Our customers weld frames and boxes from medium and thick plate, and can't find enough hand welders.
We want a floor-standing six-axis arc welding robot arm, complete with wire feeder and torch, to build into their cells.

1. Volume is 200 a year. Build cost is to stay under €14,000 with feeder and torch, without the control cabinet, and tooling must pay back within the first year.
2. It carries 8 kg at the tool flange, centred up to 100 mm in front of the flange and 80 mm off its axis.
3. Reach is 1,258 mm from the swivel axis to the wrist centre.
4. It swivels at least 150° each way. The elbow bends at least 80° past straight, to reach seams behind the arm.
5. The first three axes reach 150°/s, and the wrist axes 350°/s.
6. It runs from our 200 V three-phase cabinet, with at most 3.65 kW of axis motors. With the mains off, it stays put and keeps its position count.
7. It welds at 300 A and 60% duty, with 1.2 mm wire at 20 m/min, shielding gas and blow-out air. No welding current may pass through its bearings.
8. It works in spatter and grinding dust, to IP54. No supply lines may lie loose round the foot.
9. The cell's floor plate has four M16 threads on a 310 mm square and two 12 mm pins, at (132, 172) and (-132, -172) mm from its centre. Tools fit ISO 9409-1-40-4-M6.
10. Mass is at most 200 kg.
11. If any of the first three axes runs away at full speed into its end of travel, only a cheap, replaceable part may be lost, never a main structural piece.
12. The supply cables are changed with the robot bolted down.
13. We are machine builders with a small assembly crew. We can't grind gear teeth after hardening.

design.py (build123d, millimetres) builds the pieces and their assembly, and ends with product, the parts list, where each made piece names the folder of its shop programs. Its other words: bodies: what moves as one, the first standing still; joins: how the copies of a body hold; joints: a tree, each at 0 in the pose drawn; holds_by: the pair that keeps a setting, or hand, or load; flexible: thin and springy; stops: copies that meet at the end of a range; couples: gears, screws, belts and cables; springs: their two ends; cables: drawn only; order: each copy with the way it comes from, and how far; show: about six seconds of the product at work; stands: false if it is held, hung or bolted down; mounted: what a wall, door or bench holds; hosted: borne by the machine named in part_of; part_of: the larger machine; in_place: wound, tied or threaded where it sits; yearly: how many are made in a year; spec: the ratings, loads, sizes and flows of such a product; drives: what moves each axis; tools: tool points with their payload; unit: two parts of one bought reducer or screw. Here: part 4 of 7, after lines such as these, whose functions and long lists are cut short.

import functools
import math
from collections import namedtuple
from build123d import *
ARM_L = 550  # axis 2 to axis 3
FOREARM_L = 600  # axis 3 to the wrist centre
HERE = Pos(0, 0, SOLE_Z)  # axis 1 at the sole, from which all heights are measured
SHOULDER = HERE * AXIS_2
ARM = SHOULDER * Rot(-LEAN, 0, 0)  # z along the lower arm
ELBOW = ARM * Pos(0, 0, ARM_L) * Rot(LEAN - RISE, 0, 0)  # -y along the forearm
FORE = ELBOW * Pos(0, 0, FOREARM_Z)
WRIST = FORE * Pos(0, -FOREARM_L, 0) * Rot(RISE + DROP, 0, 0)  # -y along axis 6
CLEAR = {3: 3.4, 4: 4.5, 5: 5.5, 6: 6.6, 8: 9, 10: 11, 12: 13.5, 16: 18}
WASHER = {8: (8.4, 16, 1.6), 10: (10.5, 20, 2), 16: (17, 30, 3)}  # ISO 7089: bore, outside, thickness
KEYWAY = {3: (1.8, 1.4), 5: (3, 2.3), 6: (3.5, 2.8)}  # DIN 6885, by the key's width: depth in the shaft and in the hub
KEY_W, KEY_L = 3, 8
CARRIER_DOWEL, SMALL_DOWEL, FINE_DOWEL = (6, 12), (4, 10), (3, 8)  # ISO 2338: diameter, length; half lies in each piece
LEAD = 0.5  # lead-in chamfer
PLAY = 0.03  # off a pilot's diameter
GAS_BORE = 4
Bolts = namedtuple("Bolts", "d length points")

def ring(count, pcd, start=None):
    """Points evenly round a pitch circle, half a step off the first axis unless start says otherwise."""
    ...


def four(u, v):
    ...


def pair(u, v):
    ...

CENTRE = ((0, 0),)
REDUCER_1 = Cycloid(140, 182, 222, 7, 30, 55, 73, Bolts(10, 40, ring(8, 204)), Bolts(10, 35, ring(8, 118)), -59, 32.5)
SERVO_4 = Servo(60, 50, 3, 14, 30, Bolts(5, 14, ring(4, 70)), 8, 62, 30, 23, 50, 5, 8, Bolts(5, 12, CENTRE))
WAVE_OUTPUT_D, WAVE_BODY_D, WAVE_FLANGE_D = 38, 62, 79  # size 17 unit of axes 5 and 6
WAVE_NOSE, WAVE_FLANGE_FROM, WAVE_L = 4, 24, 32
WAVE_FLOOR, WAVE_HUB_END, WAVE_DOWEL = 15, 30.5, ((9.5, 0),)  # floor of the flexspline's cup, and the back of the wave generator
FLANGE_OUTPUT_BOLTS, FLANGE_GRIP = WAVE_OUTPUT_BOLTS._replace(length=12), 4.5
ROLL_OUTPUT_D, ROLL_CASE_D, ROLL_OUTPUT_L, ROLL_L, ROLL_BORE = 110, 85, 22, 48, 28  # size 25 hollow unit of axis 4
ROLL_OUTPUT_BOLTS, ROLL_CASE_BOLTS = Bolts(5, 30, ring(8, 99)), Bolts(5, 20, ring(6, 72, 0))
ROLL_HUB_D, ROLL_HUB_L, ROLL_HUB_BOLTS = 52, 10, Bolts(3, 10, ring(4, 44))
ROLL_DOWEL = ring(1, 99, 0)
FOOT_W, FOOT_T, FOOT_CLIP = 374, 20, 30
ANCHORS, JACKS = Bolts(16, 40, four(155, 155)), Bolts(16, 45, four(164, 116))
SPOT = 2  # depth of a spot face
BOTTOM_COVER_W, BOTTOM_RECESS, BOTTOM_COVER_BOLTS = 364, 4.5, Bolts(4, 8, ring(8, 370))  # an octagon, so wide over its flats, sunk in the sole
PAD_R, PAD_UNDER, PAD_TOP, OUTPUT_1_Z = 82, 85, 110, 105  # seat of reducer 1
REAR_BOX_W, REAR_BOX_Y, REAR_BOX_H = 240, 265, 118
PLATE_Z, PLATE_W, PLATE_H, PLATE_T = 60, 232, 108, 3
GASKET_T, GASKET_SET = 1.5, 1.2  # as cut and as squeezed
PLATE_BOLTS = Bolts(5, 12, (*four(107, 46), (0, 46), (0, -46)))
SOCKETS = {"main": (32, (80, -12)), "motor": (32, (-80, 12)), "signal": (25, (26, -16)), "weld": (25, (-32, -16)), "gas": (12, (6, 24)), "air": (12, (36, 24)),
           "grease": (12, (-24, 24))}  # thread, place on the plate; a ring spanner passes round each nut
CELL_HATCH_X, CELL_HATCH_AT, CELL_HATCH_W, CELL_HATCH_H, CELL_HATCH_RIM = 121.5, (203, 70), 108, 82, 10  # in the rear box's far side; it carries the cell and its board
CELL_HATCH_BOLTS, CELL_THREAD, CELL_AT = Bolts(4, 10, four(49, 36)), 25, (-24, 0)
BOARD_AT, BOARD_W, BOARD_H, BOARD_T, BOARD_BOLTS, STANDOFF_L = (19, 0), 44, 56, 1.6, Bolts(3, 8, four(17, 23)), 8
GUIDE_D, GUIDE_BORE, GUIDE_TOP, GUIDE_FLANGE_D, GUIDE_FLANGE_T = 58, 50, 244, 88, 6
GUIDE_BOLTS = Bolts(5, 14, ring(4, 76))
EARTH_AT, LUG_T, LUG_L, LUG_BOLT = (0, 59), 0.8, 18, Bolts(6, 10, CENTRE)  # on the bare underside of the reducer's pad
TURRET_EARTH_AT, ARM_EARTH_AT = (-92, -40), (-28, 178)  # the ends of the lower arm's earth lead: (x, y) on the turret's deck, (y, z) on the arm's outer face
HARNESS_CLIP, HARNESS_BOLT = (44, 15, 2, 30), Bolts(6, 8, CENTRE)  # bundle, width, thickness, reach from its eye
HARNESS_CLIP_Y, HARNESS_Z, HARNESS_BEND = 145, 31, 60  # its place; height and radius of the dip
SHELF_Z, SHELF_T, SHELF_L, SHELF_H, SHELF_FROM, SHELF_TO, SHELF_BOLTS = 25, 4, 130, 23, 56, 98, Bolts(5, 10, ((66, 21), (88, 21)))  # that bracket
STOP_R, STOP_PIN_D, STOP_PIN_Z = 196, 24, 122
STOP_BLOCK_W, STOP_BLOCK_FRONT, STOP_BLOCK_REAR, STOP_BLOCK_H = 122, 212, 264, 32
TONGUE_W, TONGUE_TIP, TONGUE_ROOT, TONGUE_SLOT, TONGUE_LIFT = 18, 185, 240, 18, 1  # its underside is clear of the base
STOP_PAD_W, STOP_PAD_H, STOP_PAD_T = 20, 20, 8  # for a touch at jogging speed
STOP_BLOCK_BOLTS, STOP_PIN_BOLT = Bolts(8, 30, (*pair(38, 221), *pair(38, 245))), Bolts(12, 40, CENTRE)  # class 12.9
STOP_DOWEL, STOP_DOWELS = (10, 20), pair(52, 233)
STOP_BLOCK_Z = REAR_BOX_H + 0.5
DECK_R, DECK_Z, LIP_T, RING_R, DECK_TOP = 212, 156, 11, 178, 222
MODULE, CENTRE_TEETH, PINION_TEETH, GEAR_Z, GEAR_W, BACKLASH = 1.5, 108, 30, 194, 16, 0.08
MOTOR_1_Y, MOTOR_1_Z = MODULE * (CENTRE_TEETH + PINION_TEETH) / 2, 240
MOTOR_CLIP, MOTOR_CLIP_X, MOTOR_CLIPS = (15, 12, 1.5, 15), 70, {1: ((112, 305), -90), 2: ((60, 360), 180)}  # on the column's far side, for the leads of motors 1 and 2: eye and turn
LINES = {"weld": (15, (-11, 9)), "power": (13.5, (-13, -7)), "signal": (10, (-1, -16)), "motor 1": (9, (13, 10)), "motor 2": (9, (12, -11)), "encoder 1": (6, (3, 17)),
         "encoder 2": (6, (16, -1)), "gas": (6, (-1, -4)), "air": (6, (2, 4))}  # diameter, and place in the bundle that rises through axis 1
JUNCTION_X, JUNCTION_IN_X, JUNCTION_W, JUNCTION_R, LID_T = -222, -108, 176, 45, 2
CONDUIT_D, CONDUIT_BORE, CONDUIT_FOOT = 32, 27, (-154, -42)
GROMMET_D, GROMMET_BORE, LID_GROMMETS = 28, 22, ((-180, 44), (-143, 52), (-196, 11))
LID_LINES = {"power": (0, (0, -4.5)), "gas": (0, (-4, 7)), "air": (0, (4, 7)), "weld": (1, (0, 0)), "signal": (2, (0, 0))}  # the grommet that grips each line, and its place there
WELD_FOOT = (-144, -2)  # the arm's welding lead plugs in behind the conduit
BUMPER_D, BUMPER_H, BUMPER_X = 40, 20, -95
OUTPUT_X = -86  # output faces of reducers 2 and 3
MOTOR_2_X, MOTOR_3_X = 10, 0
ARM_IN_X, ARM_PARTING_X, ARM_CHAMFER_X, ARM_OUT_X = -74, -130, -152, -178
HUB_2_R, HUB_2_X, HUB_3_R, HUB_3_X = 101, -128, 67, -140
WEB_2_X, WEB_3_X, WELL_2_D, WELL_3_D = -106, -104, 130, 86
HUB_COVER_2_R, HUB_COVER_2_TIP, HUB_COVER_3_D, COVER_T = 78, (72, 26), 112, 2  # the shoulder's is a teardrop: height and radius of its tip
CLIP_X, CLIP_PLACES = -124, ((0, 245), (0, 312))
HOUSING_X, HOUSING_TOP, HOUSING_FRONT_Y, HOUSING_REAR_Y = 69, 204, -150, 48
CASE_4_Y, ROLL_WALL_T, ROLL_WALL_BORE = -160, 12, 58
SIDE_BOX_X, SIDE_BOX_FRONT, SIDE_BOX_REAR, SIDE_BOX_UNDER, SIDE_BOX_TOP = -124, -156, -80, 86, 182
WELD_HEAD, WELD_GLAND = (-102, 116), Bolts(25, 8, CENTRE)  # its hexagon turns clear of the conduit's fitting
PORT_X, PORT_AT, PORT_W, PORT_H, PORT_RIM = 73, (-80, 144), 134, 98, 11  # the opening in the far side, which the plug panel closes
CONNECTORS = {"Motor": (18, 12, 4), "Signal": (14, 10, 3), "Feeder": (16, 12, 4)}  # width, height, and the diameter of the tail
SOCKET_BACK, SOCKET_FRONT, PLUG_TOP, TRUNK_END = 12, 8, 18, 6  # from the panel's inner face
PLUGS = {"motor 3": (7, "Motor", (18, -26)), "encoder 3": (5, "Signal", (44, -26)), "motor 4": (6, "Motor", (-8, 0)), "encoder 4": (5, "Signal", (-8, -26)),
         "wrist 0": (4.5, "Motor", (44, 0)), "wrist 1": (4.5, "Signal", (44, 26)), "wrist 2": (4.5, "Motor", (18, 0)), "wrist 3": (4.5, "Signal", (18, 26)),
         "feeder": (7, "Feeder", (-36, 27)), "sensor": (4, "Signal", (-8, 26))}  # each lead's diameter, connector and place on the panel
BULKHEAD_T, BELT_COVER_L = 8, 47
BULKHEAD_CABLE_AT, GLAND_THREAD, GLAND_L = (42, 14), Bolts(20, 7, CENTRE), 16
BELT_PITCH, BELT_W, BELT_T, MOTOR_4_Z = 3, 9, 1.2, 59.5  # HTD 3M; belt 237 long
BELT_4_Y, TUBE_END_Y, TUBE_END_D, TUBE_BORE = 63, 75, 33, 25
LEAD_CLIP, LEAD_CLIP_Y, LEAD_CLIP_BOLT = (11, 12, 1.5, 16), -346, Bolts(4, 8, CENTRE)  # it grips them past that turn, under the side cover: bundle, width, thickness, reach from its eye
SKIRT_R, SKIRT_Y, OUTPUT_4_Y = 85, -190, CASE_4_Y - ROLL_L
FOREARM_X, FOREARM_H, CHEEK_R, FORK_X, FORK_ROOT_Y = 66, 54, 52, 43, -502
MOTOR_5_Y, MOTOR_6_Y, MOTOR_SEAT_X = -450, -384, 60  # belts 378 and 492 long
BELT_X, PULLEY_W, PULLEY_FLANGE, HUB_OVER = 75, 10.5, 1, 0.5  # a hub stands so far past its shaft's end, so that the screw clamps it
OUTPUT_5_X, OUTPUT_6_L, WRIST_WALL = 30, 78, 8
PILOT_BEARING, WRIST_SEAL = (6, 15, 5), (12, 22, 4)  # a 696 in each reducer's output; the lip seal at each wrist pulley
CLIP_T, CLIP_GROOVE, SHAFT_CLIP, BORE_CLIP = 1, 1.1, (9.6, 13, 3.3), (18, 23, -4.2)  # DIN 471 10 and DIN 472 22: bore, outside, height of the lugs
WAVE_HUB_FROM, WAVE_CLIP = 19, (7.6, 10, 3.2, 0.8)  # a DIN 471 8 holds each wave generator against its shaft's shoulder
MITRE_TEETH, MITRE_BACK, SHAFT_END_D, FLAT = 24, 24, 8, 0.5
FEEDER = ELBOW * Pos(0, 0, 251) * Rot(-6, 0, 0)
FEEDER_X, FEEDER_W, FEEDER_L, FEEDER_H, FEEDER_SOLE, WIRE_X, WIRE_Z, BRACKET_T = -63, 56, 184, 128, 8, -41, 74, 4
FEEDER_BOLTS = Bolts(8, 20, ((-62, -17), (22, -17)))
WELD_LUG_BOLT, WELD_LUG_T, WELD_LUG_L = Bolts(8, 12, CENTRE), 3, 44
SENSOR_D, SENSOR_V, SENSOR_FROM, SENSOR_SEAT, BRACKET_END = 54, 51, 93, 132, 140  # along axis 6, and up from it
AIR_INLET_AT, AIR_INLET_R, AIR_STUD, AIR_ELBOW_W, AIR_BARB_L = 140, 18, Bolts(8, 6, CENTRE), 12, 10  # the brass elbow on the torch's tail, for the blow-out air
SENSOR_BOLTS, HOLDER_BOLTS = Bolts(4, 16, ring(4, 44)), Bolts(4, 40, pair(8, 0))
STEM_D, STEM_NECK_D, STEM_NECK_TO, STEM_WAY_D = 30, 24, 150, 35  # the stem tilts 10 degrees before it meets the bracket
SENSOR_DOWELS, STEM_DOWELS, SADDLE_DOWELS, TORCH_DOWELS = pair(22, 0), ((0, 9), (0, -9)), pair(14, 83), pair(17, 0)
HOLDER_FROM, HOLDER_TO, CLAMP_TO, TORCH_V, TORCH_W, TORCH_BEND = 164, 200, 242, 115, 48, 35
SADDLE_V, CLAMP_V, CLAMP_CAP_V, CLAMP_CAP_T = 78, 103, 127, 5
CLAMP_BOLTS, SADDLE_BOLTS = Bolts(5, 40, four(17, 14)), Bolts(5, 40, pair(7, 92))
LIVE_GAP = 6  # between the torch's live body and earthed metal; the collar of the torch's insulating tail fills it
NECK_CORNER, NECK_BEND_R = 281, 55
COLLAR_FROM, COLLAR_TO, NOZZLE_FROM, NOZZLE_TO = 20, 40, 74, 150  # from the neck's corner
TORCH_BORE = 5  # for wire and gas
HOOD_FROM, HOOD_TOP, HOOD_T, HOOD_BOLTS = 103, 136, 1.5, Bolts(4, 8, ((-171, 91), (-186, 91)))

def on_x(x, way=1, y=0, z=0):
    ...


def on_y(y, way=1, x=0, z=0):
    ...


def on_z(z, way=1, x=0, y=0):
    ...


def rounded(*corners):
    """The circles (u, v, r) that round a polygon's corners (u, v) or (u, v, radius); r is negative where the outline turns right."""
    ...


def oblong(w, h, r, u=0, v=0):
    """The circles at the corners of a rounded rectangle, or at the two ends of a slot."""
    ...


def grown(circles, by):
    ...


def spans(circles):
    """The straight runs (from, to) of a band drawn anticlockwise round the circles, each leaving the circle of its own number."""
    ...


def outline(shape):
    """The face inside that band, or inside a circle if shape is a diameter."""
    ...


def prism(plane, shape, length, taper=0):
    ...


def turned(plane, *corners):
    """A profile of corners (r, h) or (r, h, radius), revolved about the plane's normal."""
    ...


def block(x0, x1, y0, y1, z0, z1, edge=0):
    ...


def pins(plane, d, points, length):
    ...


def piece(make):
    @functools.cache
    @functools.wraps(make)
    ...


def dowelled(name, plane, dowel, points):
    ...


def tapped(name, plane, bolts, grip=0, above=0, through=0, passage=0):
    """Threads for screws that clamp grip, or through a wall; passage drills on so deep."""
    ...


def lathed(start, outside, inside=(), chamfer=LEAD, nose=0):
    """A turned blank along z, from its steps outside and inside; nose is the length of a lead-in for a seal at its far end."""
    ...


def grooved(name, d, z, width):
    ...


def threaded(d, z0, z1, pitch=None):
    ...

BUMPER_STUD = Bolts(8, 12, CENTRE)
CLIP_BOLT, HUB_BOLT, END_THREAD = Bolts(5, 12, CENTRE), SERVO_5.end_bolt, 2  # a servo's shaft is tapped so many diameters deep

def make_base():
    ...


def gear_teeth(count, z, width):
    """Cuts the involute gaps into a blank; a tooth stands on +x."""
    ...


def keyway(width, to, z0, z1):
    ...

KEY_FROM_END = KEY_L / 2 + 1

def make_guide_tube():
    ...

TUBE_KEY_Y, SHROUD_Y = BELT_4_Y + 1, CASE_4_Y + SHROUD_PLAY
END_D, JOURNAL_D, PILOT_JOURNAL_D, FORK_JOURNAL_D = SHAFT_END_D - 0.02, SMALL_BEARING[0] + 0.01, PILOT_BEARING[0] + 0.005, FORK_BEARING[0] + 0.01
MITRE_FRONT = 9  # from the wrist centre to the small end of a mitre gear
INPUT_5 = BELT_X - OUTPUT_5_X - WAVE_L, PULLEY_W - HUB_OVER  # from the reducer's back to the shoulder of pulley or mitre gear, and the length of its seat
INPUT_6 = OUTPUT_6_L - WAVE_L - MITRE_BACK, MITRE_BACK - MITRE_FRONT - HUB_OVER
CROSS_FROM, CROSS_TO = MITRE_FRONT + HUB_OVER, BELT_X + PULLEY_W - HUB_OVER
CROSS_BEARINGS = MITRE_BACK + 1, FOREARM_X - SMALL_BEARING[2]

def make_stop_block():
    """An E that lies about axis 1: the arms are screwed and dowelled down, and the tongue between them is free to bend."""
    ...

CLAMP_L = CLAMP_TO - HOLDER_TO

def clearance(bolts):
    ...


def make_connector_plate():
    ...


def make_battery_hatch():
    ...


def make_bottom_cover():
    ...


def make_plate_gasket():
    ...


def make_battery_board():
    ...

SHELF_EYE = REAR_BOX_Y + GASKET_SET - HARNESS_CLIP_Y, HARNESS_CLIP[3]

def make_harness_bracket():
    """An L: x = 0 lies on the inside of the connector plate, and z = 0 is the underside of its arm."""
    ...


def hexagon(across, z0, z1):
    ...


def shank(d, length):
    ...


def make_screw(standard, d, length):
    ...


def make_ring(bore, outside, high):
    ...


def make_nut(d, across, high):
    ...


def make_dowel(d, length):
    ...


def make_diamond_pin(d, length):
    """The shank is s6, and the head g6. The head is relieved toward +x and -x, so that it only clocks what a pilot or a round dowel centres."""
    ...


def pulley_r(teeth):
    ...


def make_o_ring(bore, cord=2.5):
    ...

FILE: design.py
@piece
def make_wave_output():
    """Output flange and flexspline cup."""
    with BuildPart() as output:
        lathed(0, [(WAVE_OUTPUT_D - PLAY, 7.05), (50, 13.95), (44, WAVE_L - 3)], chamfer=0.3)
        add([prism(on_z(WAVE_FLOOR), 42.4, WAVE_L), prism(on_z(WAVE_FLOOR - PILOT_BEARING[2] - 0.5), PILOT_BEARING[1] + 0.01, WAVE_L)], mode=Mode.SUBTRACT)
        dowelled("dowel", on_z(0, -1), FINE_DOWEL, WAVE_DOWEL)
        tapped("output", on_z(0, -1), FLANGE_OUTPUT_BOLTS, FLANGE_GRIP)
    return output.part


@piece
def make_wave_generator():
    with BuildPart() as cam:
        lathed(WAVE_HUB_FROM, [(16, 21), (42.3, WAVE_L - 3), (16, WAVE_HUB_END)], chamfer=0.3)
        add(prism(on_z(WAVE_HUB_FROM), SHAFT_END_D, WAVE_L) - block(SHAFT_END_D / 2 - FLAT + 0.02, 9, -9, 9, WAVE_HUB_FROM, WAVE_HUB_END - 1.5), mode=Mode.SUBTRACT)
    return cam.part


@piece
def make_roll_output():
    """Outer ring of the crossed roller bearing and the flexspline hat; z = 0 is the output face."""
    with BuildPart() as output:
        lathed(0, [(ROLL_OUTPUT_D - PLAY, ROLL_OUTPUT_L)], [(36.06, 5), (ROLL_CASE_D + 0.04, 9), (90.06, 17), (ROLL_CASE_D + 0.04, ROLL_OUTPUT_L)])
        add(Pos(0, 0, 5) * make_ring(60.4, 62, 33))
        add(pins(Plane.XY, *clearance(ROLL_OUTPUT_BOLTS), ROLL_OUTPUT_L), mode=Mode.SUBTRACT)
        dowelled("dowel", on_z(0, -1), SMALL_DOWEL, ROLL_DOWEL)
    return output.part


@piece
def make_roll_case():
    with BuildPart() as case:
        lathed(5.2, [(ROLL_CASE_D - PLAY, 9.05), (90, 16.95), (ROLL_CASE_D - PLAY, ROLL_L)], [(62.2, 40), (ROLL_HUB_D + 0.06, ROLL_L)])
        tapped("case", on_z(ROLL_L), ROLL_CASE_BOLTS, ROLL_WALL_T)
    return case.part


@piece
def make_roll_generator():
    end = ROLL_L + ROLL_HUB_L
    with BuildPart() as cam:
        lathed(1, [(36, 26), (60.3, 39.9), (ROLL_HUB_D, end)], [(ROLL_BORE, end - 3.2), (34, end)])
        tapped("drive tube", on_z(end), ROLL_HUB_BOLTS, 4)
    return cam.part


@piece
def make_mitre_gear():
    """Module 1; the cone's apex is the origin, and the keyway lies on +x."""
    r, inner = MITRE_TEETH / 2, 0.7
    on_back_cone = lambda up, half, share: (share * (r + up / math.sqrt(2)), share * half, share * (r - up / math.sqrt(2)))
    flank = [(-1.6, 1), (0, 0.73), (0.95, 0.32)]
    section = flank + [(up, -half) for up, half in reversed(flank)]
    tooth = Solid.make_loft([Wire.make_polygon([on_back_cone(*p, share) for p in section]) for share in (inner, 1)], ruled=True)
    root, back = on_back_cone(-1.3, 0, 1)[::2], on_back_cone(-2.6, 0, 1)[::2]
    with BuildPart() as gear:
        add(turned(Plane.XY, (SHAFT_END_D / 2, MITRE_FRONT), (inner * root[0] - 0.04, MITRE_FRONT), (root[0] + 0.05, root[1] + 0.05), (back[0] + 0.1, back[1] + 0.1), (9, back[1] + 0.1), (9, MITRE_BACK), (SHAFT_END_D / 2, MITRE_BACK)))
        add([Rot(0, 0, 360 * k / MITRE_TEETH) * tooth for k in range(MITRE_TEETH)])
        keyway(KEY_W, SHAFT_END_D / 2 + KEYWAY[KEY_W][1], 0, MITRE_BACK)
    return gear.part


@functools.cache
def make_belt(teeth, distance):
    """The driven pulley stands at the origin and the motor's on +x; the teeth are drawn on the free spans."""
    wheels = [(0, 0, pulley_r(teeth[1]) + 0.02), (distance, 0, pulley_r(teeth[0]) + 0.02)]
    with BuildPart() as belt:
        extrude(outline(grown(wheels, BELT_T)) - outline(wheels), BELT_W)
        for start, end in spans(wheels):
            run = Vector(end) - Vector(start)
            places = [Vector(start) + run.normalized() * k * BELT_PITCH for k in range(4, int(run.length / BELT_PITCH) - 2)]
            add(pins(Plane.XY, 1.9, [(p.X, p.Y) for p in places], BELT_W))
    return belt.part


@piece
def make_socket(d, head, tail):
    """A panel socket with a lock nut thread; z = 0 lies on the panel's outer face."""
    with BuildPart() as socket:
        lathed(-tail, [(d - 4, -12), (d, 0), (d + 7, 3), (d + 1, head)])
        add(prism(on_z(5), d - 4, head), mode=Mode.SUBTRACT)
        if d > 20:
            add(pins(on_z(5), d / 10, ring(6, 0.5 * d), head - 8))
        else:
            Hole(GAS_BORE / 2)
        threaded(d, -12, 0, 1.5)
    return socket.part


@piece
def make_conduit_fitting(length):
    with BuildPart() as fitting:
        lathed(-12, [(32, 0), (41, length * 0.6), (39, length)], [(CONDUIT_BORE, 3), (CONDUIT_D + 0.6, length)])
        threaded(32, -12, 0)
        if length > 20:  # the windows of its locking claws
            add([Rot(0, 0, 90 * k + 45) * block(18, 22, -4, 4, length - 12, length - 6) for k in range(4)], mode=Mode.SUBTRACT)
    return fitting.part


@piece
def make_cable_gland(thread, bore):
    across = thread.d + 4
    with BuildPart() as gland:
        add([prism(on_z(0, -1), thread.d, thread.length), hexagon(across, 0, 10), turned(on_z(10), (0, 0), (across / 2 - 0.5, 0), (across / 2 - 0.5, GLAND_L - 10, 3), (0, GLAND_L - 10))])
        Hole(bore / 2)
        threaded(thread.d, -thread.length, 0)
    return gland.part


def keyed(w, h):
    """The nose of a plug: one corner is cut off, so that it enters one way only."""
    return rounded((-w / 2, -h / 2), (w / 2 - 2, -h / 2), (w / 2, 2 - h / 2), (w / 2, h / 2), (-w / 2, h / 2))


@piece
def make_lead_socket(w, h):
    """It snaps into the panel from behind; z = 0 is the panel's inner face."""
    with BuildPart() as socket:
        add([prism(on_z(-SOCKET_BACK), oblong(w, h, 0.5), SOCKET_BACK + SOCKET_FRONT), prism(on_z(0, -1), oblong(w + 3, h + 3, 1), 1.5)])
        add(prism(on_y(2, -1), rounded((-w / 2 - 0.6, COVER_T + 0.1), (w / 2 + 0.6, COVER_T + 0.1), (w / 2 - 0.1, COVER_T + 3), (0.1 - w / 2, COVER_T + 3)), 4))
        add([prism(on_z(0), keyed(w - 2.4, h - 2.4), SOCKET_FRONT), block(-2.2, 2.2, 0, h, SOCKET_FRONT - 4, SOCKET_FRONT - 2.4)], mode=Mode.SUBTRACT)
    return socket.part


@piece
def make_lead_plug(w, h):
    """Its latch hooks into the socket's wall, and a thumb on the lever's end frees it."""
    wall, hook = h / 2, SOCKET_FRONT - 2.5
    latch = rounded((wall + 0.1, hook - 1.3), (wall + 1.8, hook - 1.3), (wall + 1.8, PLUG_TOP), (wall + 0.8, PLUG_TOP), (wall + 0.8, SOCKET_FRONT + 4), (wall - 0.6, SOCKET_FRONT + 4), (wall - 0.6, SOCKET_FRONT + 2),
                    (wall + 0.8, SOCKET_FRONT + 2), (wall + 0.8, hook), (wall - 0.6, hook))
    with BuildPart() as plug:
        add([prism(on_z(0.5), keyed(w - 2.6, h - 2.6), SOCKET_FRONT), prism(on_z(SOCKET_FRONT), oblong(w, h, 1), PLUG_TOP - SOCKET_FRONT), prism(on_x(-2), latch, 4)])
    return plug.part


@piece
def make_weld_lug():
    """Its barrel points along -y."""
    with BuildPart() as terminal:
        extrude(outline(oblong(17, 34, 4, 0, -7)), WELD_LUG_T)
        add(prism(on_y(-WELD_LUG_L, 1, 0, 8), 16, WELD_LUG_L - 20))
        Hole(4.2)
    return terminal.part


@piece
def make_conduit_clip():
    """It holds the conduit along y."""
    with BuildPart() as clip:
        extrude(on_y(10, -1, 0, CLIP_H) * outline(40), 20)
        add(block(-7, 7, -10, 10, 0, 10))
        add([prism(on_y(10, -1, 0, CLIP_H), CONDUIT_D + 1, 20), block(-12, 12, -10, 10, CLIP_H, 60), prism(on_z(3), 10.5, 20), prism(Plane.XY, CLEAR[CLIP_BOLT.d], 3)], mode=Mode.SUBTRACT)
    return clip.part


CLIP_H = 26


@piece
def make_grommet(wall, lines=((GROMMET_BORE, (0, 0)),)):
    """With a hole for each line (diameter, place)."""
    with BuildPart() as grommet:
        lathed(-wall - 3, [(GROMMET_D + 4, -wall), (GROMMET_D + 0.4, 0), (GROMMET_D + 6, 3)], chamfer=1)
        add([prism(on_z(-wall - 3, 1, *at), d, wall + 6) for d, at in lines], mode=Mode.SUBTRACT)
    return grommet.part


@piece
def make_cable_clip(bundle, wide, thick, reach, bolt, hanging=False):
    """Its eye lies at the origin, and it holds the bundle along y; the loop stands on the eye's seat, or hangs past that seat's edge."""
    loop = on_y(wide / 2, -1, -reach, -bundle / 2 if hanging else thick + bundle / 2)
    with BuildPart() as clip:
        add([prism(loop, bundle + 2 * thick, wide), block(-reach, 0, -wide / 2, wide / 2, 0, thick), prism(Plane.XY, wide, thick)])
        add([prism(loop, bundle - 0.2, wide), prism(Plane.XY, CLEAR[bolt], thick)], mode=Mode.SUBTRACT)
    return clip.part


@piece
def make_earth_lug():
    with BuildPart() as terminal:
        extrude(outline([(0, 0, 6), (0, 4 - LUG_L, 2.5)]), LUG_T)
        add(prism(on_y(-LUG_L, 1, 0, 3), 5.6, 10))
        Hole(3.2)
    return terminal.part


@piece
def make_bumper():
    with BuildPart() as bumper:
        add(turned(Plane.XY, *shank(BUMPER_STUD.d, BUMPER_STUD.length), (BUMPER_D / 2, 0), (BUMPER_D / 2, BUMPER_H, 3), (0, BUMPER_H)))
        threaded(BUMPER_STUD.d, -BUMPER_STUD.length, 0)
    return bumper.part


@piece
def make_swivel_pad():
    with BuildPart() as pad:
        extrude(outline(oblong(STOP_PAD_W, STOP_PAD_H, 2)), -STOP_PAD_T)
    return pad.part


@piece
def make_eye_bolt():
    with BuildPart() as eye:
        add([turned(Plane.XY, *shank(8, 13), (10, 0), (10, 3), (6, 7), (0, 7)), Solid.make_torus(14, 4, on_y(0, 1, 0, 18.5))])
        threaded(8, -13, 0)
    return eye.part


FEEDER_FRONT, FEEDER_BACK, FEEDER_WALL, ROLL_X = -FEEDER_L / 2, FEEDER_X + FEEDER_W, 8, -22  # ROLL_X: the inside of the back wall
FEED_TEETH, FEED_PINION_TEETH, FEED_GEAR_W, FEED_ROLL_W, FEED_PLAY = 26, 22, 8, 12, 0.05
FEED_ROLL_D, FEED_ROLL_Y = MODULE * FEED_TEETH, MODULE * (FEED_TEETH + FEED_PINION_TEETH) / 2
FEED_Z, FEED_AXLE_D, FEED_WIRE_AT = WIRE_Z - FEED_ROLL_D / 2, 10, ROLL_X - WIRE_X  # the line of the pinion and the driven rolls; the wire's distance from the back wall
FEED_MOTOR_AT, FEED_PILOT_D, FEED_SHAFT_D, FEED_MOTOR_BOLTS = (-34, 50), 38, 12, Bolts(5, 25, ((0, 27), (-40, 22), (-64, 52)))
PIVOT_Y, PIVOT_Z, PIVOT_D, PRESSURE_ARM_W, PRESSURE_PIN_D, PRESSURE_LIFT = 8, 104, 6, 24, 8, 2  # the wire lifts each pressure arm, by so many degrees at most
KNOB_Y, KNOB_STUD, KNOB_LIFT, KNOB_H, SPRING_SEAT_Z, SPRING_D, SPRING_WIRE = 69, Bolts(10, 17, CENTRE), 3, 24, 90, 8, 1.4
PRESSURE_ROLL_AT, SPRING_AT = (FEED_ROLL_Y - PIVOT_Y, WIRE_Z + FEED_ROLL_D / 2 - PIVOT_Z), (KNOB_Y - PIVOT_Y, SPRING_SEAT_Z - PIVOT_Z)  # from an arm's pivot
PRESSURE_ARM = [(0, 0, 6.5), (*PRESSURE_ROLL_AT, 12), (SPRING_AT[0] + 2, SPRING_AT[1] + 1, 7)]
SPRING_L = FEEDER_H + KNOB_LIFT - KNOB_STUD.length - SPRING_SEAT_Z
PRESSURE_PIVOTS = [Pos(WIRE_X, way * PIVOT_Y, PIVOT_Z) * Rot(0, 0, 90 - way * 90) for way in (1, -1)]  # y runs along the arm
WIRE_GUIDE_D, WIRE_GUIDE_GAP, WIRE_GUIDE_END = 6, 12, 74  # the guides end so far from the rolls' middle
VALVE_ARM_T, VALVE_ARM_BOLTS, VALVE_BOLTS = 5, Bolts(4, 12, ((-14, 31), (-14, 43))), Bolts(4, 12, pair(6, 0))
VALVES, VALVE_W, VALVE_T, VALVE_H, VALVE_PORT_X, VALVE_BARB_L, COIL_H = {"air": (50, 21), "gas": (74, 15)}, 22, 18, 18, 5.5, 6, 24  # their places (x, z) on the arm
PANE_BOLTS = Bolts(3, 8, [(y, up - 68) for y, up in four(85.5, 53.5)])
SOLE_BOLTS = Bolts(5, 16, [(FEEDER_X + 48, y) for y in (-70, 70)])
NIPPLE_THREADS = Bolts(8, 8, [(FEEDER_X + 15, z) for z in (-31, -10)])
NIPPLE_L, FOOT_FRONT, MANIFOLD_SIDE, MANIFOLD_PORT_Y = 24, -74, FEEDER_X + 27, -80
OUTLET_STUD, PLUG_STUD = Bolts(12, 8, ((WIRE_X, WIRE_Z),)), Bolts(16, 10, CENTRE)
OUTLET_LUG = Plane((16, 0, 12), x_dir=(0, 0, -1), z_dir=(1, 0, 0)).rotated((-20, 0, 0))  # the floor of the groove that keeps the lug from turning


@piece
def make_feeder_frame():
    """The open box that carries rolls, pressure arms and wire guides, with the gear motor on its back."""
    inside, wall = FEEDER_L / 2 - FEEDER_WALL, functools.partial(on_x, ROLL_X, 1)
    top = Vector(spans(PRESSURE_ARM)[-1][0])
    stop = top + (top - Vector(PRESSURE_ARM[-1][:2])).normalized() * 2.5
    stops = [(pivot * Rot(PRESSURE_LIFT, 0, 0) * Pos(0, stop.X, stop.Y)).position for pivot in PRESSURE_PIVOTS]
    with BuildPart() as frame:
        add(block(FEEDER_X, FEEDER_BACK, FEEDER_FRONT, FEEDER_L / 2, FEEDER_SOLE, FEEDER_H, 3))
        add(prism(on_x(FEEDER_X, 1, 0, 68), oblong(2 * inside, 104, 5), ROLL_X - FEEDER_X), mode=Mode.SUBTRACT)
        add([block(WIRE_X, ROLL_X, -7, 7, WIRE_Z - 0.5, WIRE_Z + 5), prism(on_y(-7, 1, WIRE_X, WIRE_Z), 12, 14), *[prism(wall(p.Y, p.Z), 5, -12) for p in stops]])
        for way in (1, -1):
            add([prism(on_y(way * inside, -way, WIRE_X, WIRE_Z), 16, 18), prism(on_z(FEEDER_H - 1, -1, WIRE_X, way * KNOB_Y), 18, 11)])
            add([prism(wall(way * FEED_ROLL_Y, FEED_Z), FEED_AXLE_D, 12), prism(wall(way * PIVOT_Y, PIVOT_Z), PIVOT_D, 12)], mode=Mode.SUBTRACT)
            tapped("pressure knob", on_z(FEEDER_H, 1, WIRE_X, way * KNOB_Y), KNOB_STUD, through=12)
        add(prism(on_y(FEEDER_L / 2, 1, WIRE_X, WIRE_Z), 16, 14))  # inlet for the conduit from the wire drum
        add([prism(on_y(FEEDER_FRONT, 1, WIRE_X, WIRE_Z), TORCH_BORE, FEEDER_L + 14), prism(on_y(-WIRE_GUIDE_END, 1, WIRE_X, WIRE_Z), WIRE_GUIDE_D, 2 * WIRE_GUIDE_END),
             prism(wall(0, FEED_Z), FEED_PILOT_D, FEEDER_BACK - ROLL_X), *pins(wall(), *clearance(FEED_MOTOR_BOLTS), FEEDER_BACK - ROLL_X)], mode=Mode.SUBTRACT)
        tapped("window", on_x(FEEDER_X, -1), PANE_BOLTS, 2)
        tapped("sole", on_z(FEEDER_SOLE, -1), SOLE_BOLTS, FEEDER_SOLE)
        tapped("outlet", on_y(FEEDER_FRONT, -1), OUTLET_STUD, through=8)
        tapped("valve arm", on_y(FEEDER_FRONT, -1), VALVE_ARM_BOLTS, VALVE_ARM_T)
    return frame.part


@piece
def make_feed_motor():
    """Spur gearhead, motor and encoder; only the output shaft's seat is drawn inside"""
    face, r = on_x(FEEDER_BACK), (FEED_SHAFT_D + FEED_PLAY) / 2
    with BuildPart() as motor:
        extrude(face * outline([(*FEED_MOTOR_AT, 40), (0, FEED_Z, 34)]), 26)
        fillet(motor.edges().group_by(Axis.X)[-1], 3)
        add(turned(on_x(FEEDER_BACK, 1, *FEED_MOTOR_AT), (0, 26), (34, 26), (34, 29), (36, 29), (36, 84, 4), (28, 84), (28, 104, 5), (0, 104)))
        add(prism(on_x(FEEDER_BACK, -1, 0, FEED_Z), FEED_PILOT_D - PLAY, FEEDER_BACK - ROLL_X))
        add(turned(on_x(ROLL_X, 1, 0, FEED_Z), (0, 0), (r, 0), (r, 19.9), (r + 4, 19.9), (r + 4, 24.1), (r, 24.1), (r, 33), (0, 33)), mode=Mode.SUBTRACT)
        tapped("frame", on_x(FEEDER_BACK, -1), FEED_MOTOR_BOLTS._replace(points=[(y, -z) for y, z in FEED_MOTOR_BOLTS.points]), FEEDER_BACK - ROLL_X)
    return motor.part


@piece
def make_feed_pinion():
    """The gear motor's output shaft. Here and for rolls and axles, z runs from the frame's back wall toward the window."""
    with BuildPart() as pinion:
        lathed(-32, [(FEED_SHAFT_D, -24), (FEED_SHAFT_D + 7, -20), (FEED_SHAFT_D, 1), (MODULE * (FEED_PINION_TEETH + 2), 1 + FEED_GEAR_W)], chamfer=0.3)
        gear_teeth(FEED_PINION_TEETH, 1, FEED_GEAR_W)
    return pinion.part


def roll_rim(middle):
    """A roll's outside, with its half of the groove for wire of 1.2 to 1.6."""
    r, a, b = FEED_ROLL_D / 2, middle - FEED_ROLL_W / 2, middle + FEED_ROLL_W / 2
    return (r - LEAD, a), (r, a + LEAD), (r, middle - 0.7), (r - 0.6, middle), (r, middle + 0.7), (r, b - LEAD), (r - LEAD, b)


@piece
def make_feed_roll():
    """A driven roll with its gear."""
    bore, tip, rim = (FEED_AXLE_D + FEED_PLAY) / 2, MODULE * (FEED_TEETH + 2) / 2, roll_rim(FEED_WIRE_AT)
    with BuildPart() as roll:
        add(turned(Plane.XY, (bore, 1), (tip, 1), (tip, 1 + FEED_GEAR_W), (12, 1 + FEED_GEAR_W), (12, rim[0][1]), *rim, (bore, rim[-1][1])))
        gear_teeth(FEED_TEETH, 1, FEED_GEAR_W)
    return roll.part


@piece
def make_feeder_axle(d, start, end):
    """It is fast in the back wall, and what turns on it runs between collar and cap."""
    with BuildPart() as axle:
        lathed(-12, [(d, 0), (d + 5, start - 0.15), (d, end + 0.15), (d + 5, end + 3)], chamfer=0.3)
    return axle.part


@piece
def make_pressure_arm():
    """A fork round its roll; its pivot lies along x, and the spring stands in its tail."""
    side, slot = on_x(-PRESSURE_ARM_W / 2), FEED_ROLL_W + 0.3
    with BuildPart() as arm:
        extrude(side * outline(PRESSURE_ARM), PRESSURE_ARM_W)
        add([prism(on_x(-slot / 2, 1, *PRESSURE_ROLL_AT), FEED_ROLL_D + 3, slot), prism(side, PIVOT_D + FEED_PLAY, PRESSURE_ARM_W), *pins(side, PRESSURE_PIN_D, [PRESSURE_ROLL_AT], PRESSURE_ARM_W),
             prism(on_z(SPRING_AT[1], 1, 0, SPRING_AT[0]), SPRING_D + 1, 20)], mode=Mode.SUBTRACT)
    return arm.part


@piece
def make_pressure_roll():
    bore, rim = (PRESSURE_PIN_D + FEED_PLAY) / 2, roll_rim(0)
    with BuildPart() as roll:
        add(turned(Plane.XY, (bore, rim[0][1]), *rim, (bore, rim[-1][1])))
    return roll.part


@piece
def make_valve_arm():
    """It stands out from the frame's front, and carries the gas and air valves."""
    face, (low, high) = on_y(FEEDER_FRONT, -1), VALVE_ARM_BOLTS.points
    with BuildPart() as arm:
        extrude(face * outline([(*low, 7.5), (86, 12, 9), (*high, 7.5)]), VALVE_ARM_T)
        fillet(arm.edges().group_by(Axis.Y)[0], 2)
        add(pins(face, CLEAR[VALVE_BOLTS.d], [low, high, *[(x + u, z) for x, z in VALVES.values() for u, _ in VALVE_BOLTS.points]], VALVE_ARM_T), mode=Mode.SUBTRACT)
    return arm.part


@piece
def make_solenoid_valve():
    """y = 0 lies on the arm; the coil stands on the body, and inlet and outlet point down."""
    under = on_z(-VALVE_H / 2, -1, 0, VALVE_T / 2)
    with BuildPart() as valve:
        add(block(-VALVE_W / 2, VALVE_W / 2, 0, VALVE_T, -VALVE_H / 2, VALVE_H / 2, 1))
        add(turned(on_z(VALVE_H / 2, 1, 0, VALVE_T / 2), (0, 0), (4, 0), (4, 2), (8.5, 2, 1), (8.5, COIL_H, 2), (0, COIL_H)))
        add(pins(under, GAS_BORE + 1.5, pair(VALVE_PORT_X, 0), VALVE_BARB_L))
        add(pins(under, GAS_BORE - 1, pair(VALVE_PORT_X, 0), VALVE_BARB_L), mode=Mode.SUBTRACT)
        tapped("arm", on_y(0, -1), VALVE_BOLTS, VALVE_ARM_T)
    return valve.part


@piece
def make_outlet_shield():
    """It insulates the hose nipples from the live outlet above them."""
    with BuildPart() as shield:
        extrude(on_y(FEEDER_FRONT, -1, WIRE_X, WIRE_Z - 34) * outline(oblong(32, 32, 3)), 10)
        fillet(shield.edges().group_by(Axis.Y)[0], 2)
    return shield.part


@piece
def make_feeder_sole():
    """The insulating sole and the foot that the bracket holds."""
    with BuildPart() as sole:
        add([block(FEEDER_X, FEEDER_X + FEEDER_W, FEEDER_FRONT - 1, FEEDER_L / 2 + 1, 0, FEEDER_SOLE), block(FEEDER_X, FEEDER_X + 26, FOOT_FRONT, 40, -27, 0)])
        tapped("bracket", on_x(FEEDER_X, -1), FEEDER_BOLTS._replace(points=[(y, -z) for y, z in FEEDER_BOLTS.points]), BRACKET_T)
        add(pins(Plane.XY, *clearance(SOLE_BOLTS), FEEDER_SOLE), mode=Mode.SUBTRACT)
    return sole.part

@piece
def make_feeder_manifold():
    """The hoses from the gas and air valves plug into its side."""
    with BuildPart() as manifold:
        add(block(FEEDER_X + 3, MANIFOLD_SIDE, FEEDER_FRONT, FOOT_FRONT, -42, 0))
        add([prism(on_x(x - 2, 1, MANIFOLD_PORT_Y, z), 6, MANIFOLD_SIDE - x + 2) for x, z in NIPPLE_THREADS.points], mode=Mode.SUBTRACT)
        tapped("hose nipples", on_y(FEEDER_FRONT, -1), NIPPLE_THREADS)
    return manifold.part


@piece
def make_feeder_window():
    with BuildPart() as window:
        extrude(on_x(FEEDER_X, -1, 0, 68) * outline(oblong(FEEDER_L - 4, 116, 4)), 2)
        add(pins(on_x(FEEDER_X, -1), *clearance(PANE_BOLTS), 2), mode=Mode.SUBTRACT)
    return window.part


@piece
def make_pressure_knob():
    """Its stud bears on the spring of a pressure arm."""
    with BuildPart() as knob:
        lathed(-KNOB_STUD.length, [(KNOB_STUD.d, 0), (24, KNOB_H)], chamfer=0.6)
        threaded(KNOB_STUD.d, -KNOB_STUD.length, 0)
        add(pins(on_z(4), 3, ring(12, 25), KNOB_H), mode=Mode.SUBTRACT)
    return knob.part


@piece
def make_feeder_outlet():
    """The brass block that takes the torch cable and the welding current."""
    with BuildPart() as outlet:
        add([block(-18, 18, -17, 17, 0, 20, 3), prism(on_z(20), 28, 14), prism(on_z(0, -1), OUTLET_STUD.d, OUTLET_STUD.length), prism(on_z(34), PLUG_STUD.d, PLUG_STUD.length)])
        Hole(TORCH_BORE / 2)
        threaded(OUTLET_STUD.d, -OUTLET_STUD.length, 0)
        threaded(PLUG_STUD.d, 34, 34 + PLUG_STUD.length)
        add(prism(OUTLET_LUG, oblong(17.4, 60, 1), 3), mode=Mode.SUBTRACT)
        tapped("welding lead", OUTLET_LUG, WELD_LUG_BOLT, WELD_LUG_T)
    return outlet.part


@piece
def make_hose_fitting():
    with BuildPart() as fitting:
        add([turned(Plane.XY, *shank(NIPPLE_THREADS.d, NIPPLE_THREADS.length), (0, 0)), hexagon(13, 0, 14), prism(on_z(14), 10, NIPPLE_L - 14)])
        Hole(GAS_BORE / 2)
        threaded(NIPPLE_THREADS.d, -NIPPLE_THREADS.length, 0)
    return fitting.part


BOOT_Y, BOOT_L = FEEDER_FRONT - 34, 112


@piece
def make_cable_boot():
    """The torch cable's plug and bend support."""
    with BuildPart() as boot:
        sections = [(0, 30, 30, 4), (30, 44, 50, 0), (BOOT_L - 14, 56, 72, 0), (BOOT_L, 42, 54, 0)]
        loft([on_y(BOOT_Y - along, -1, WIRE_X, WIRE_Z - 4 + up) * outline(oblong(w, h, 0.36 * w)) for along, w, h, up in sections], ruled=True)
        for side in (1, -1):  # the seam between its two shells
            flank = [(WIRE_X + side * (w / 2 - 0.8), BOOT_Y - along, WIRE_Z - 4.5) for along, w, *_ in sections]
            extrude(Face(Wire.make_polygon([*flank, *[(WIRE_X + side * 40, y, z) for _, y, z in (flank[-1], flank[0])]])), 1, dir=(0, 0, 1), mode=Mode.SUBTRACT)
        tapped("outlet", on_y(BOOT_Y, 1, WIRE_X, WIRE_Z), PLUG_STUD, passage=BOOT_L)
    return boot.part


SLEEVE_D = 50


@piece
def make_collision_sensor():
    """z runs along axis 6 from the wrist centre."""
    with BuildPart() as sensor:
        lathed(SENSOR_FROM, [(SENSOR_D - 6, SENSOR_FROM + 4), (SENSOR_D, SENSOR_SEAT - 10), (SENSOR_D - 2, SENSOR_SEAT - 8), (SENSOR_D, SENSOR_SEAT), (STEM_NECK_D, STEM_NECK_TO), (STEM_D, HOLDER_FROM)], chamfer=1)
        add([prism(on_x(20, 1, 0, SENSOR_FROM + 16), 12, 13), prism(on_x(-20, -1, 0, SENSOR_FROM + 16), 14, 9)])
        add(prism(on_x(-SENSOR_D / 2, -1, 0, SENSOR_FROM + 16), 7, 3), mode=Mode.SUBTRACT)
        dowelled("bracket dowels", on_z(SENSOR_SEAT), FINE_DOWEL, SENSOR_DOWELS)
        dowelled("holder dowels", on_z(HOLDER_FROM), SMALL_DOWEL, STEM_DOWELS)
        tapped("bracket", on_z(SENSOR_SEAT), SENSOR_BOLTS, BRACKET_END - SENSOR_SEAT)
        tapped("holder", on_z(HOLDER_FROM), HOLDER_BOLTS, HOLDER_TO - HOLDER_FROM - 4)
    return sensor.part


@piece
def make_torch_body():
    """In the wrist's frame: the copper block and the cable's tail behind it."""
    with BuildPart() as body:
        add([block(-TORCH_W / 2, TORCH_W / 2, -CLAMP_TO, -HOLDER_TO, CLAMP_V, CLAMP_CAP_V), prism(on_y(-HOLDER_TO, 1, 0, TORCH_V), 20, 44)])
        add(pins(on_z(CLAMP_V, 1, 0, -HOLDER_TO - CLAMP_L / 2), *clearance(CLAMP_BOLTS), CLAMP_CAP_V - CLAMP_V), mode=Mode.SUBTRACT)
        add(prism(on_y(0, -1, 0, TORCH_V), TORCH_BORE, CLAMP_TO), mode=Mode.SUBTRACT)
        dowelled("dowels", on_z(CLAMP_V, -1, 0, -HOLDER_TO - CLAMP_L / 2), SMALL_DOWEL, TORCH_DOWELS)
    return body.part


TAIL_FROM = HOOD_FROM - 5
AIR_INLET = Plane((0, -AIR_INLET_AT, TORCH_V), x_dir=(0, 1, 0), z_dir=(-1, 0, -1)).offset(AIR_INLET_R)


@piece
def make_torch_tail():
    """It sheathes the cable's end, and its collar stands between the live body and the holder and hood."""
    with BuildPart() as tail:
        add(turned(on_y(0, -1, 0, TORCH_V), (TORCH_BORE / 2, TAIL_FROM), (19, TAIL_FROM), (19, 146, 6), (13, HOLDER_TO - 44), (13, HOLDER_TO), (TORCH_BORE / 2, HOLDER_TO)))
        add(block(-TORCH_W / 2, TORCH_W / 2, -HOLDER_TO, LIVE_GAP - HOLDER_TO - 0.2, CLAMP_V - LIVE_GAP + 0.2, HOOD_TOP))
        add([prism(on_y(-HOLDER_TO, 1, 0, TORCH_V), 20, 44), prism(AIR_INLET, oblong(AIR_ELBOW_W + 2 * AIR_BARB_L + 2, 16, 2), 3)], mode=Mode.SUBTRACT)
        tapped("air inlet", AIR_INLET, AIR_STUD)
        add(prism(AIR_INLET, GAS_BORE, -AIR_INLET_R), mode=Mode.SUBTRACT)
    return tail.part


@piece
def make_air_elbow():
    """Its barb points along x; the non-return valve in its body isn't drawn"""
    half, barb = AIR_ELBOW_W / 2, on_x(AIR_ELBOW_W / 2, 1, 0, AIR_ELBOW_W / 2 + 1)
    with BuildPart() as elbow:
        add([turned(Plane.XY, *shank(AIR_STUD.d, AIR_STUD.length), (0, 0)), block(-half, half, -half, half, 0, AIR_ELBOW_W + 2, 1), prism(barb, 7, AIR_BARB_L)])
        add([prism(barb, GAS_BORE, AIR_BARB_L), prism(on_z(0, -1), GAS_BORE, AIR_STUD.length)], mode=Mode.SUBTRACT)
        threaded(AIR_STUD.d, -AIR_STUD.length, 0)
    return elbow.part


@piece
def make_torch_neck():
    way = Vector(0, -math.cos(math.radians(TORCH_BEND)), -math.sin(math.radians(TORCH_BEND)))
    corner, lead = Vector(0, -NECK_CORNER, TORCH_V), NECK_BEND_R * math.tan(math.radians(TORCH_BEND / 2))
    with BuildPart() as neck:
        with BuildLine() as path:
            straight = Line((0, -CLAMP_TO, TORCH_V), corner + (0, lead, 0))
            bend = TangentArc(straight @ 1, corner + way * lead, tangent=straight % 1)
            Line(bend @ 1, corner + way * COLLAR_FROM)
        with BuildSketch(on_y(-CLAMP_TO, -1, 0, TORCH_V)):
            Circle(9.5)
            Circle(TORCH_BORE / 2, mode=Mode.SUBTRACT)
        sweep(path=path.line)
    return neck.part


@piece
def make_torch_sleeve(start, outside, inside, grips=()):
    """Collar, nozzle holder and nozzle, measured from the neck's corner."""
    with BuildPart() as sleeve:
        lathed(start, outside, inside, 0.6)
        for z in grips:
            grooved("grip", outside[1][0] - 1, z, 1)
    return sleeve.part


@piece
def make_contact_tip():
    """With its holder, whose cross holes let the gas into the nozzle."""
    with BuildPart() as tip:
        lathed(NOZZLE_FROM, [(14, 106), (8, NOZZLE_TO - 2)], [(TORCH_BORE, 100), (1.4, NOZZLE_TO - 2)], 0.3)
        add([prism(on_x(-8, 1, 0, 94), 2.5, 16), prism(on_y(-8, 1, 0, 89), 2.5, 16)], mode=Mode.SUBTRACT)
    return tip.part


# ---------------------------------------------------------------- places
def place(frame, plane):
    return frame * plane.location


def spot(x, y, z=0):
    return HERE * Pos(x, y, z)


PLATE = place(HERE, on_y(REAR_BOX_Y + GASKET_SET, 1, 0, PLATE_Z))
CELL_HATCH = place(HERE, on_x(CELL_HATCH_X, 1, *CELL_HATCH_AT))
BOARD = CELL_HATCH * Pos(*BOARD_AT, COVER_T - STANDOFF_L) * Rot(180, 0, 0)
SHELF, HARNESS_EYE = spot(0, REAR_BOX_Y + GASKET_SET, SHELF_Z) * Rot(0, 0, -90), spot(SHELF_EYE[1], HARNESS_CLIP_Y, SHELF_Z + SHELF_T)
MOTOR_EYES = {k: place(HERE, on_x(MOTOR_CLIP_X, 1, *at)) * Rot(0, 0, turn) for k, (at, turn) in MOTOR_CLIPS.items()}
JOINT_1, MOTOR_1 = spot(0, 0, OUTPUT_1_Z), spot(0, MOTOR_1_Y, MOTOR_1_Z)
JOINT_2, MOTOR_2 = place(SHOULDER, on_x(OUTPUT_X)), place(SHOULDER, on_x(MOTOR_2_X)) * Rot(0, 0, -90)
OUTPUT_2, OUTPUT_3 = place(ARM, on_x(OUTPUT_X)), place(ARM, on_x(OUTPUT_X, 1, 0, ARM_L))
JOINT_3, MOTOR_3 = place(ELBOW, on_x(OUTPUT_X)), place(ELBOW, on_x(MOTOR_3_X))
JOINT_4, MOTOR_4 = place(FORE, on_y(OUTPUT_4_Y)), place(FORE, on_y(HOUSING_REAR_Y, -1, 0, MOTOR_4_Z)) * Rot(0, 0, 90)
BULKHEAD = place(FORE, on_y(HOUSING_REAR_Y + BULKHEAD_T, -1))
BELT_COVER = BULKHEAD * Rot(0, 180, 0)
JOINT_5, MOTOR_5 = place(FORE, on_x(OUTPUT_5_X, 1, -FOREARM_L)), place(FORE, on_x(MOTOR_SEAT_X, -1, MOTOR_5_Y))
JOINT_6, MOTOR_6 = place(WRIST, on_y(-OUTPUT_6_L)), place(FORE, on_x(-MOTOR_SEAT_X, 1, MOTOR_6_Y))
OUTPUT_5, CROSS = place(WRIST, on_x(OUTPUT_5_X)), place(WRIST, on_x(0, -1))
INPUT_SHAFT_6 = JOINT_6 * Rot(0, 0, 180 / MITRE_TEETH)
MITRE_6 = INPUT_SHAFT_6 * Pos(0, 0, OUTPUT_6_L) * Rot(180, 0, 0)
TOOL = place(WRIST, on_y(0, -1))  # z along axis 6 from the wrist centre, y toward the torch
CHEEK = place(FORE, on_x(-FOREARM_X, -1, -FOREARM_L))
SIDES = [place(FORE, on_x(way * FOREARM_X, way)) for way in (1, -1)]
LEAD_CLIP_SEAT = place(FORE, on_x(FOREARM_X, 1, LEAD_CLIP_Y))
HUB_2, HUB_3 = place(ARM, on_x(HUB_2_X + COVER_T, -1)), place(ARM, on_x(HUB_3_X + COVER_T, -1, 0, ARM_L))
CLIPS = [place(ARM, on_x(CLIP_X, -1, *at)) for at in CLIP_PLACES]
CLAMP = place(WRIST, on_z(CLAMP_CAP_V, 1, 0, -HOLDER_TO - CLAMP_L / 2))


def up(frame, z):
    return frame * Pos(0, 0, z)


def down(frame, z):
    """At that height, looking back along the frame's axis."""
    return frame * Pos(0, 0, z) * Rot(180, 0, 0)


DRAIN, EARTH = (down(spot(*at), PAD_UNDER) for at in ((REDUCER_1.grease, 0), EARTH_AT))
EARTHS = EARTH, spot(*TURRET_EARTH_AT, DECK_TOP - 1), place(ARM, on_x(ARM_OUT_X + 0.5, -1, *ARM_EARTH_AT)) * Rot(0, 0, 180)  # on base, turret and lower arm
WEB_2, WEB_3 = down(OUTPUT_2, WEB_2_X - OUTPUT_X), down(OUTPUT_3, WEB_3_X - OUTPUT_X)
PANEL, ELBOW_GLAND = place(ELBOW, on_x(PORT_X, 1, *PORT_AT)), place(ELBOW, on_x(SIDE_BOX_X, -1, *WELD_HEAD))
OUTLET = place(FEEDER, on_y(FEEDER_FRONT, -1, WIRE_X, WIRE_Z))
FEED_PINION, *FEED_AXLES = (place(FEEDER, on_x(ROLL_X, -1, y, FEED_Z)) for y in (0, FEED_ROLL_Y, -FEED_ROLL_Y))
PRESSURE_ARMS = [FEEDER * pivot for pivot in PRESSURE_PIVOTS]
PRESSURE_ROLLS, SPRING_SEATS = [place(arm, on_x(0, 1, *PRESSURE_ROLL_AT)) for arm in PRESSURE_ARMS], [arm * Pos(0, *SPRING_AT) for arm in PRESSURE_ARMS]
KNOBS = [up(seat, SPRING_L + KNOB_STUD.length) for seat in SPRING_SEATS]
VALVE_SEATS = {name: FEEDER * Pos(x, FEEDER_FRONT, z) for name, (x, z) in VALVES.items()}
WELD_LUG, LID_SOCKET = place(OUTLET, OUTLET_LUG), spot(*WELD_FOOT, DECK_TOP + LID_T)
INPUTS = up(JOINT_5, WAVE_L), up(INPUT_SHAFT_6, WAVE_L)  # the wrist reducers' backs
INPUT_GEARS = up(MOTOR_2, OUTPUT_X - MOTOR_2_X), JOINT_3
PULLEYS = {"motor 4": down(MOTOR_4, HOUSING_REAR_Y - BELT_4_Y), "tube": up(JOINT_4, BELT_4_Y - OUTPUT_4_Y), "motor 5": down(MOTOR_5, MOTOR_SEAT_X - BELT_X), "input 5": up(JOINT_5, BELT_X - OUTPUT_5_X),
           "motor 6": down(MOTOR_6, MOTOR_SEAT_X - BELT_X), "cross": up(CROSS, BELT_X)}  # z runs outward from the teeth's inner face
HUB_ENDS = [*[up(PULLEYS[name], PULLEY_W) for name in ("motor 5", "motor 6", "input 5", "cross")], down(CROSS, MITRE_FRONT), down(MITRE_6, MITRE_FRONT)]
HUB_END_4 = down(MOTOR_4, -SERVO_4.shaft_l - HUB_OVER)
KEYS = [frame * Pos(d / 2 - KEYWAY[KEY_W][0], 0, z) for frame, d, z in (
    (INPUTS[0], END_D, sum(INPUT_5) - KEY_FROM_END), (INPUTS[1], END_D, sum(INPUT_6) - KEY_FROM_END), (CROSS, END_D, CROSS_FROM + KEY_FROM_END), (CROSS, END_D, CROSS_TO - KEY_FROM_END),
    (JOINT_4, TUBE_END_D - PLAY, TUBE_KEY_Y - OUTPUT_4_Y))]
SMALL_BEARINGS = [*[up(frame, CLIP_T) for frame in INPUTS], *[up(CROSS, z) for z in CROSS_BEARINGS]]
PILOT_BEARINGS = [up(joint, WAVE_FLOOR - PILOT_BEARING[2]) for joint in (JOINT_5, JOINT_6)]
BELT_OFF = (PULLEY_W - BELT_W) / 2
SOCKET_SIZES = {"main": (24, 26), "motor": (24, 26), "signal": (20, 24), "cell": (10, 56), "weld": (14, 40), "gas": (22, 24), "air": (22, 24), "grease": (22, 24)}  # head and tail
SCREWS = {}


def screws(name, standard, bolts, *seats):
    SCREWS[name] = f"{standard} M{bolts.d}x{bolts.length}", len(bolts.points) * len(seats)
    return [seat * Pos(*at) * make_screw(standard, bolts.d, bolts.length) for seat in seats for at in bolts.points]


def washers(bolts, seat):
    return [seat * Pos(*at) * make_ring(*WASHER[bolts.d]) for at in bolts.points]


def on_washers(bolts, seat):
    return up(seat, WASHER[bolts.d][2])


def dowels(size, face, points):
    return [face * Pos(*at, -size[1] / 2) * make_dowel(*size) for at in points]


def diamond_pin(size, face, at, turn=0):
    """Its round half is pressed in under the face; turn points its relief at the pilot or dowel that it works with."""
    return face * Pos(*at, -size[1] / 2) * Rot(0, 0, turn) * make_diamond_pin(*size)


def socket_sizes(name):
    return CELL_THREAD if name == "cell" else SOCKETS[name][0], *SOCKET_SIZES[name]


def socket(name):
    return PLATE * Pos(*SOCKETS[name][1], PLATE_T) * make_socket(*socket_sizes(name))


def socket_nuts(d, across):
    return [PLATE * Pos(*at, -5) * make_nut(d, across, 5) for size, at in SOCKETS.values() if size == d]


def on_panel(kind, make):
    return [PANEL * Pos(*at) * make(*CONNECTORS[kind][:2]) for _, its, at in PLUGS.values() if its == kind]


def lid_grommet(k):
    return spot(*LID_GROMMETS[k], DECK_TOP + LID_T) * make_grommet(LID_T, tuple((LINES[line][0], at) for line, (grommet, at) in LID_LINES.items() if grommet == k))


# The torch cable's sleeve: (x, y, z) as it arches from the feeder to the torch
ARCH = [(-22, -32, 1412), (6, -42, 1480), (34, -64, 1556), (34, -108, 1636), (14, -186, 1668), (-22, -294, 1650), (-48, -384, 1590), (-46, -428, 1500), (-22, -462, 1396)]
TIE = place(HERE, Plane(ARCH[0], z_dir=Vector(ARCH[1]) - Vector(ARCH[0]) + Vector(0, -30, 0)))

if __name__ == "__main__":
    assembly = Compound(children=[
        HERE * make_base(),  # Base-1
        *washers(ANCHORS, up(HERE, FOOT_T - SPOT)),  # Anchor washer
        *screws("Anchor screw", "ISO4762", ANCHORS, on_washers(ANCHORS, up(HERE, FOOT_T - SPOT))),  # Anchor screw
        *screws("Jack screw", "ISO4762", JACKS, up(HERE, JACKS.length)),  # Jack screw
        *[spot(*at, FOOT_T - SPOT) * make_nut(16, 24, 14.8) for at in JACKS.points],  # Jack nut
        up(HERE, STOP_BLOCK_Z) * make_stop_block(),  # Stop block-1
        *screws("Stop block screw", "ISO4762", STOP_BLOCK_BOLTS, up(HERE, STOP_BLOCK_Z + STOP_BLOCK_H - 14)),  # Stop block screw
        *dowels(STOP_DOWEL, up(HERE, STOP_BLOCK_Z), STOP_DOWELS[:1]),  # Stop dowel
        diamond_pin(STOP_DOWEL, up(HERE, STOP_BLOCK_Z), STOP_DOWELS[1]),  # Stop diamond pin-1
        *[place(HERE, on_x(way * (TONGUE_W / 2 + STOP_PAD_T), way, STOP_R + 1, STOP_BLOCK_Z + STOP_BLOCK_H - STOP_PAD_H / 2)) * make_swivel_pad() for way in (1, -1)],  # Stop pad
        up(PLATE, -GASKET_SET) * make_plate_gasket(),  # Plate gasket-1
        PLATE * make_connector_plate(),  # Connector plate-1
        *screws("Plate screw", "ISO4762", PLATE_BOLTS, up(PLATE, PLATE_T)),  # Plate screw
        socket("main"),  # Main socket-1
        socket("motor"),  # Motor socket-1
        socket("signal"),  # Signal socket-1
        CELL_HATCH * Pos(*CELL_AT, COVER_T) * make_socket(*socket_sizes("cell")),  # Cell holder-1
        *[socket("weld"), LID_SOCKET * make_socket(*socket_sizes("weld"))],  # Welding socket
        *[socket(name) for name in ("gas", "air", "grease")],  # Hose coupling
        *socket_nuts(32, 38),  # Lock nut M32
        *[*socket_nuts(25, 30), CELL_HATCH * Pos(*CELL_AT, -5) * make_nut(CELL_THREAD, 30, 5)],  # Lock nut M25
        *socket_nuts(12, 17),  # Lock nut M12
        CELL_HATCH * make_battery_hatch(),  # Battery hatch-1
        *screws("Battery hatch screw", "ISO7380", CELL_HATCH_BOLTS, up(CELL_HATCH, COVER_T)),  # Battery hatch screw
        *[down(BOARD, -STANDOFF_L) * Rot(180, 0, 0) * Pos(*at) * make_ring(3, 4.2, STANDOFF_L) for at in BOARD_BOLTS.points],  # Standoff
        BOARD * make_battery_board(),  # Battery board-1
        *screws("Board screw", "ISO7380", BOARD_BOLTS, up(BOARD, BOARD_T)),  # Board screw
        up(HERE, PAD_UNDER) * make_guide_tube(),  # Guide tube-1
        up(HERE, PAD_UNDER + 9.65) * make_o_ring(GUIDE_D - 4),  # Tube O-ring-1
        *screws("Guide tube screw", "ISO4762", GUIDE_BOLTS, down(HERE, PAD_UNDER - GUIDE_FLANGE_T)),  # Guide tube screw
        DRAIN * make_hose_fitting(),  # Drain fitting-1
        *[earth * make_earth_lug() for earth in EARTHS],  # Earth lug
        *screws("Earth screw", "ISO4762", LUG_BOLT, *[up(earth, LUG_T) for earth in EARTHS]),  # Earth screw
        SHELF * make_harness_bracket(),  # Harness bracket-1
        *screws("Harness bracket screw", "ISO4762", SHELF_BOLTS, up(PLATE, PLATE_T)),  # Harness bracket screw
        HARNESS_EYE * make_cable_clip(*HARNESS_CLIP, HARNESS_BOLT.d),  # Harness clip-1
        *screws("Harness screw", "ISO4762", HARNESS_BOLT, up(HARNESS_EYE, HARNESS_CLIP[2])),  # Harness screw
        down(HERE, BOTTOM_RECESS) * make_bottom_cover(),  # Bottom cover-1
        *screws("Bottom cover screw", "ISO7380", BOTTOM_COVER_BOLTS, down(HERE, BOTTOM_RECESS - COVER_T)),  # Bottom cover screw
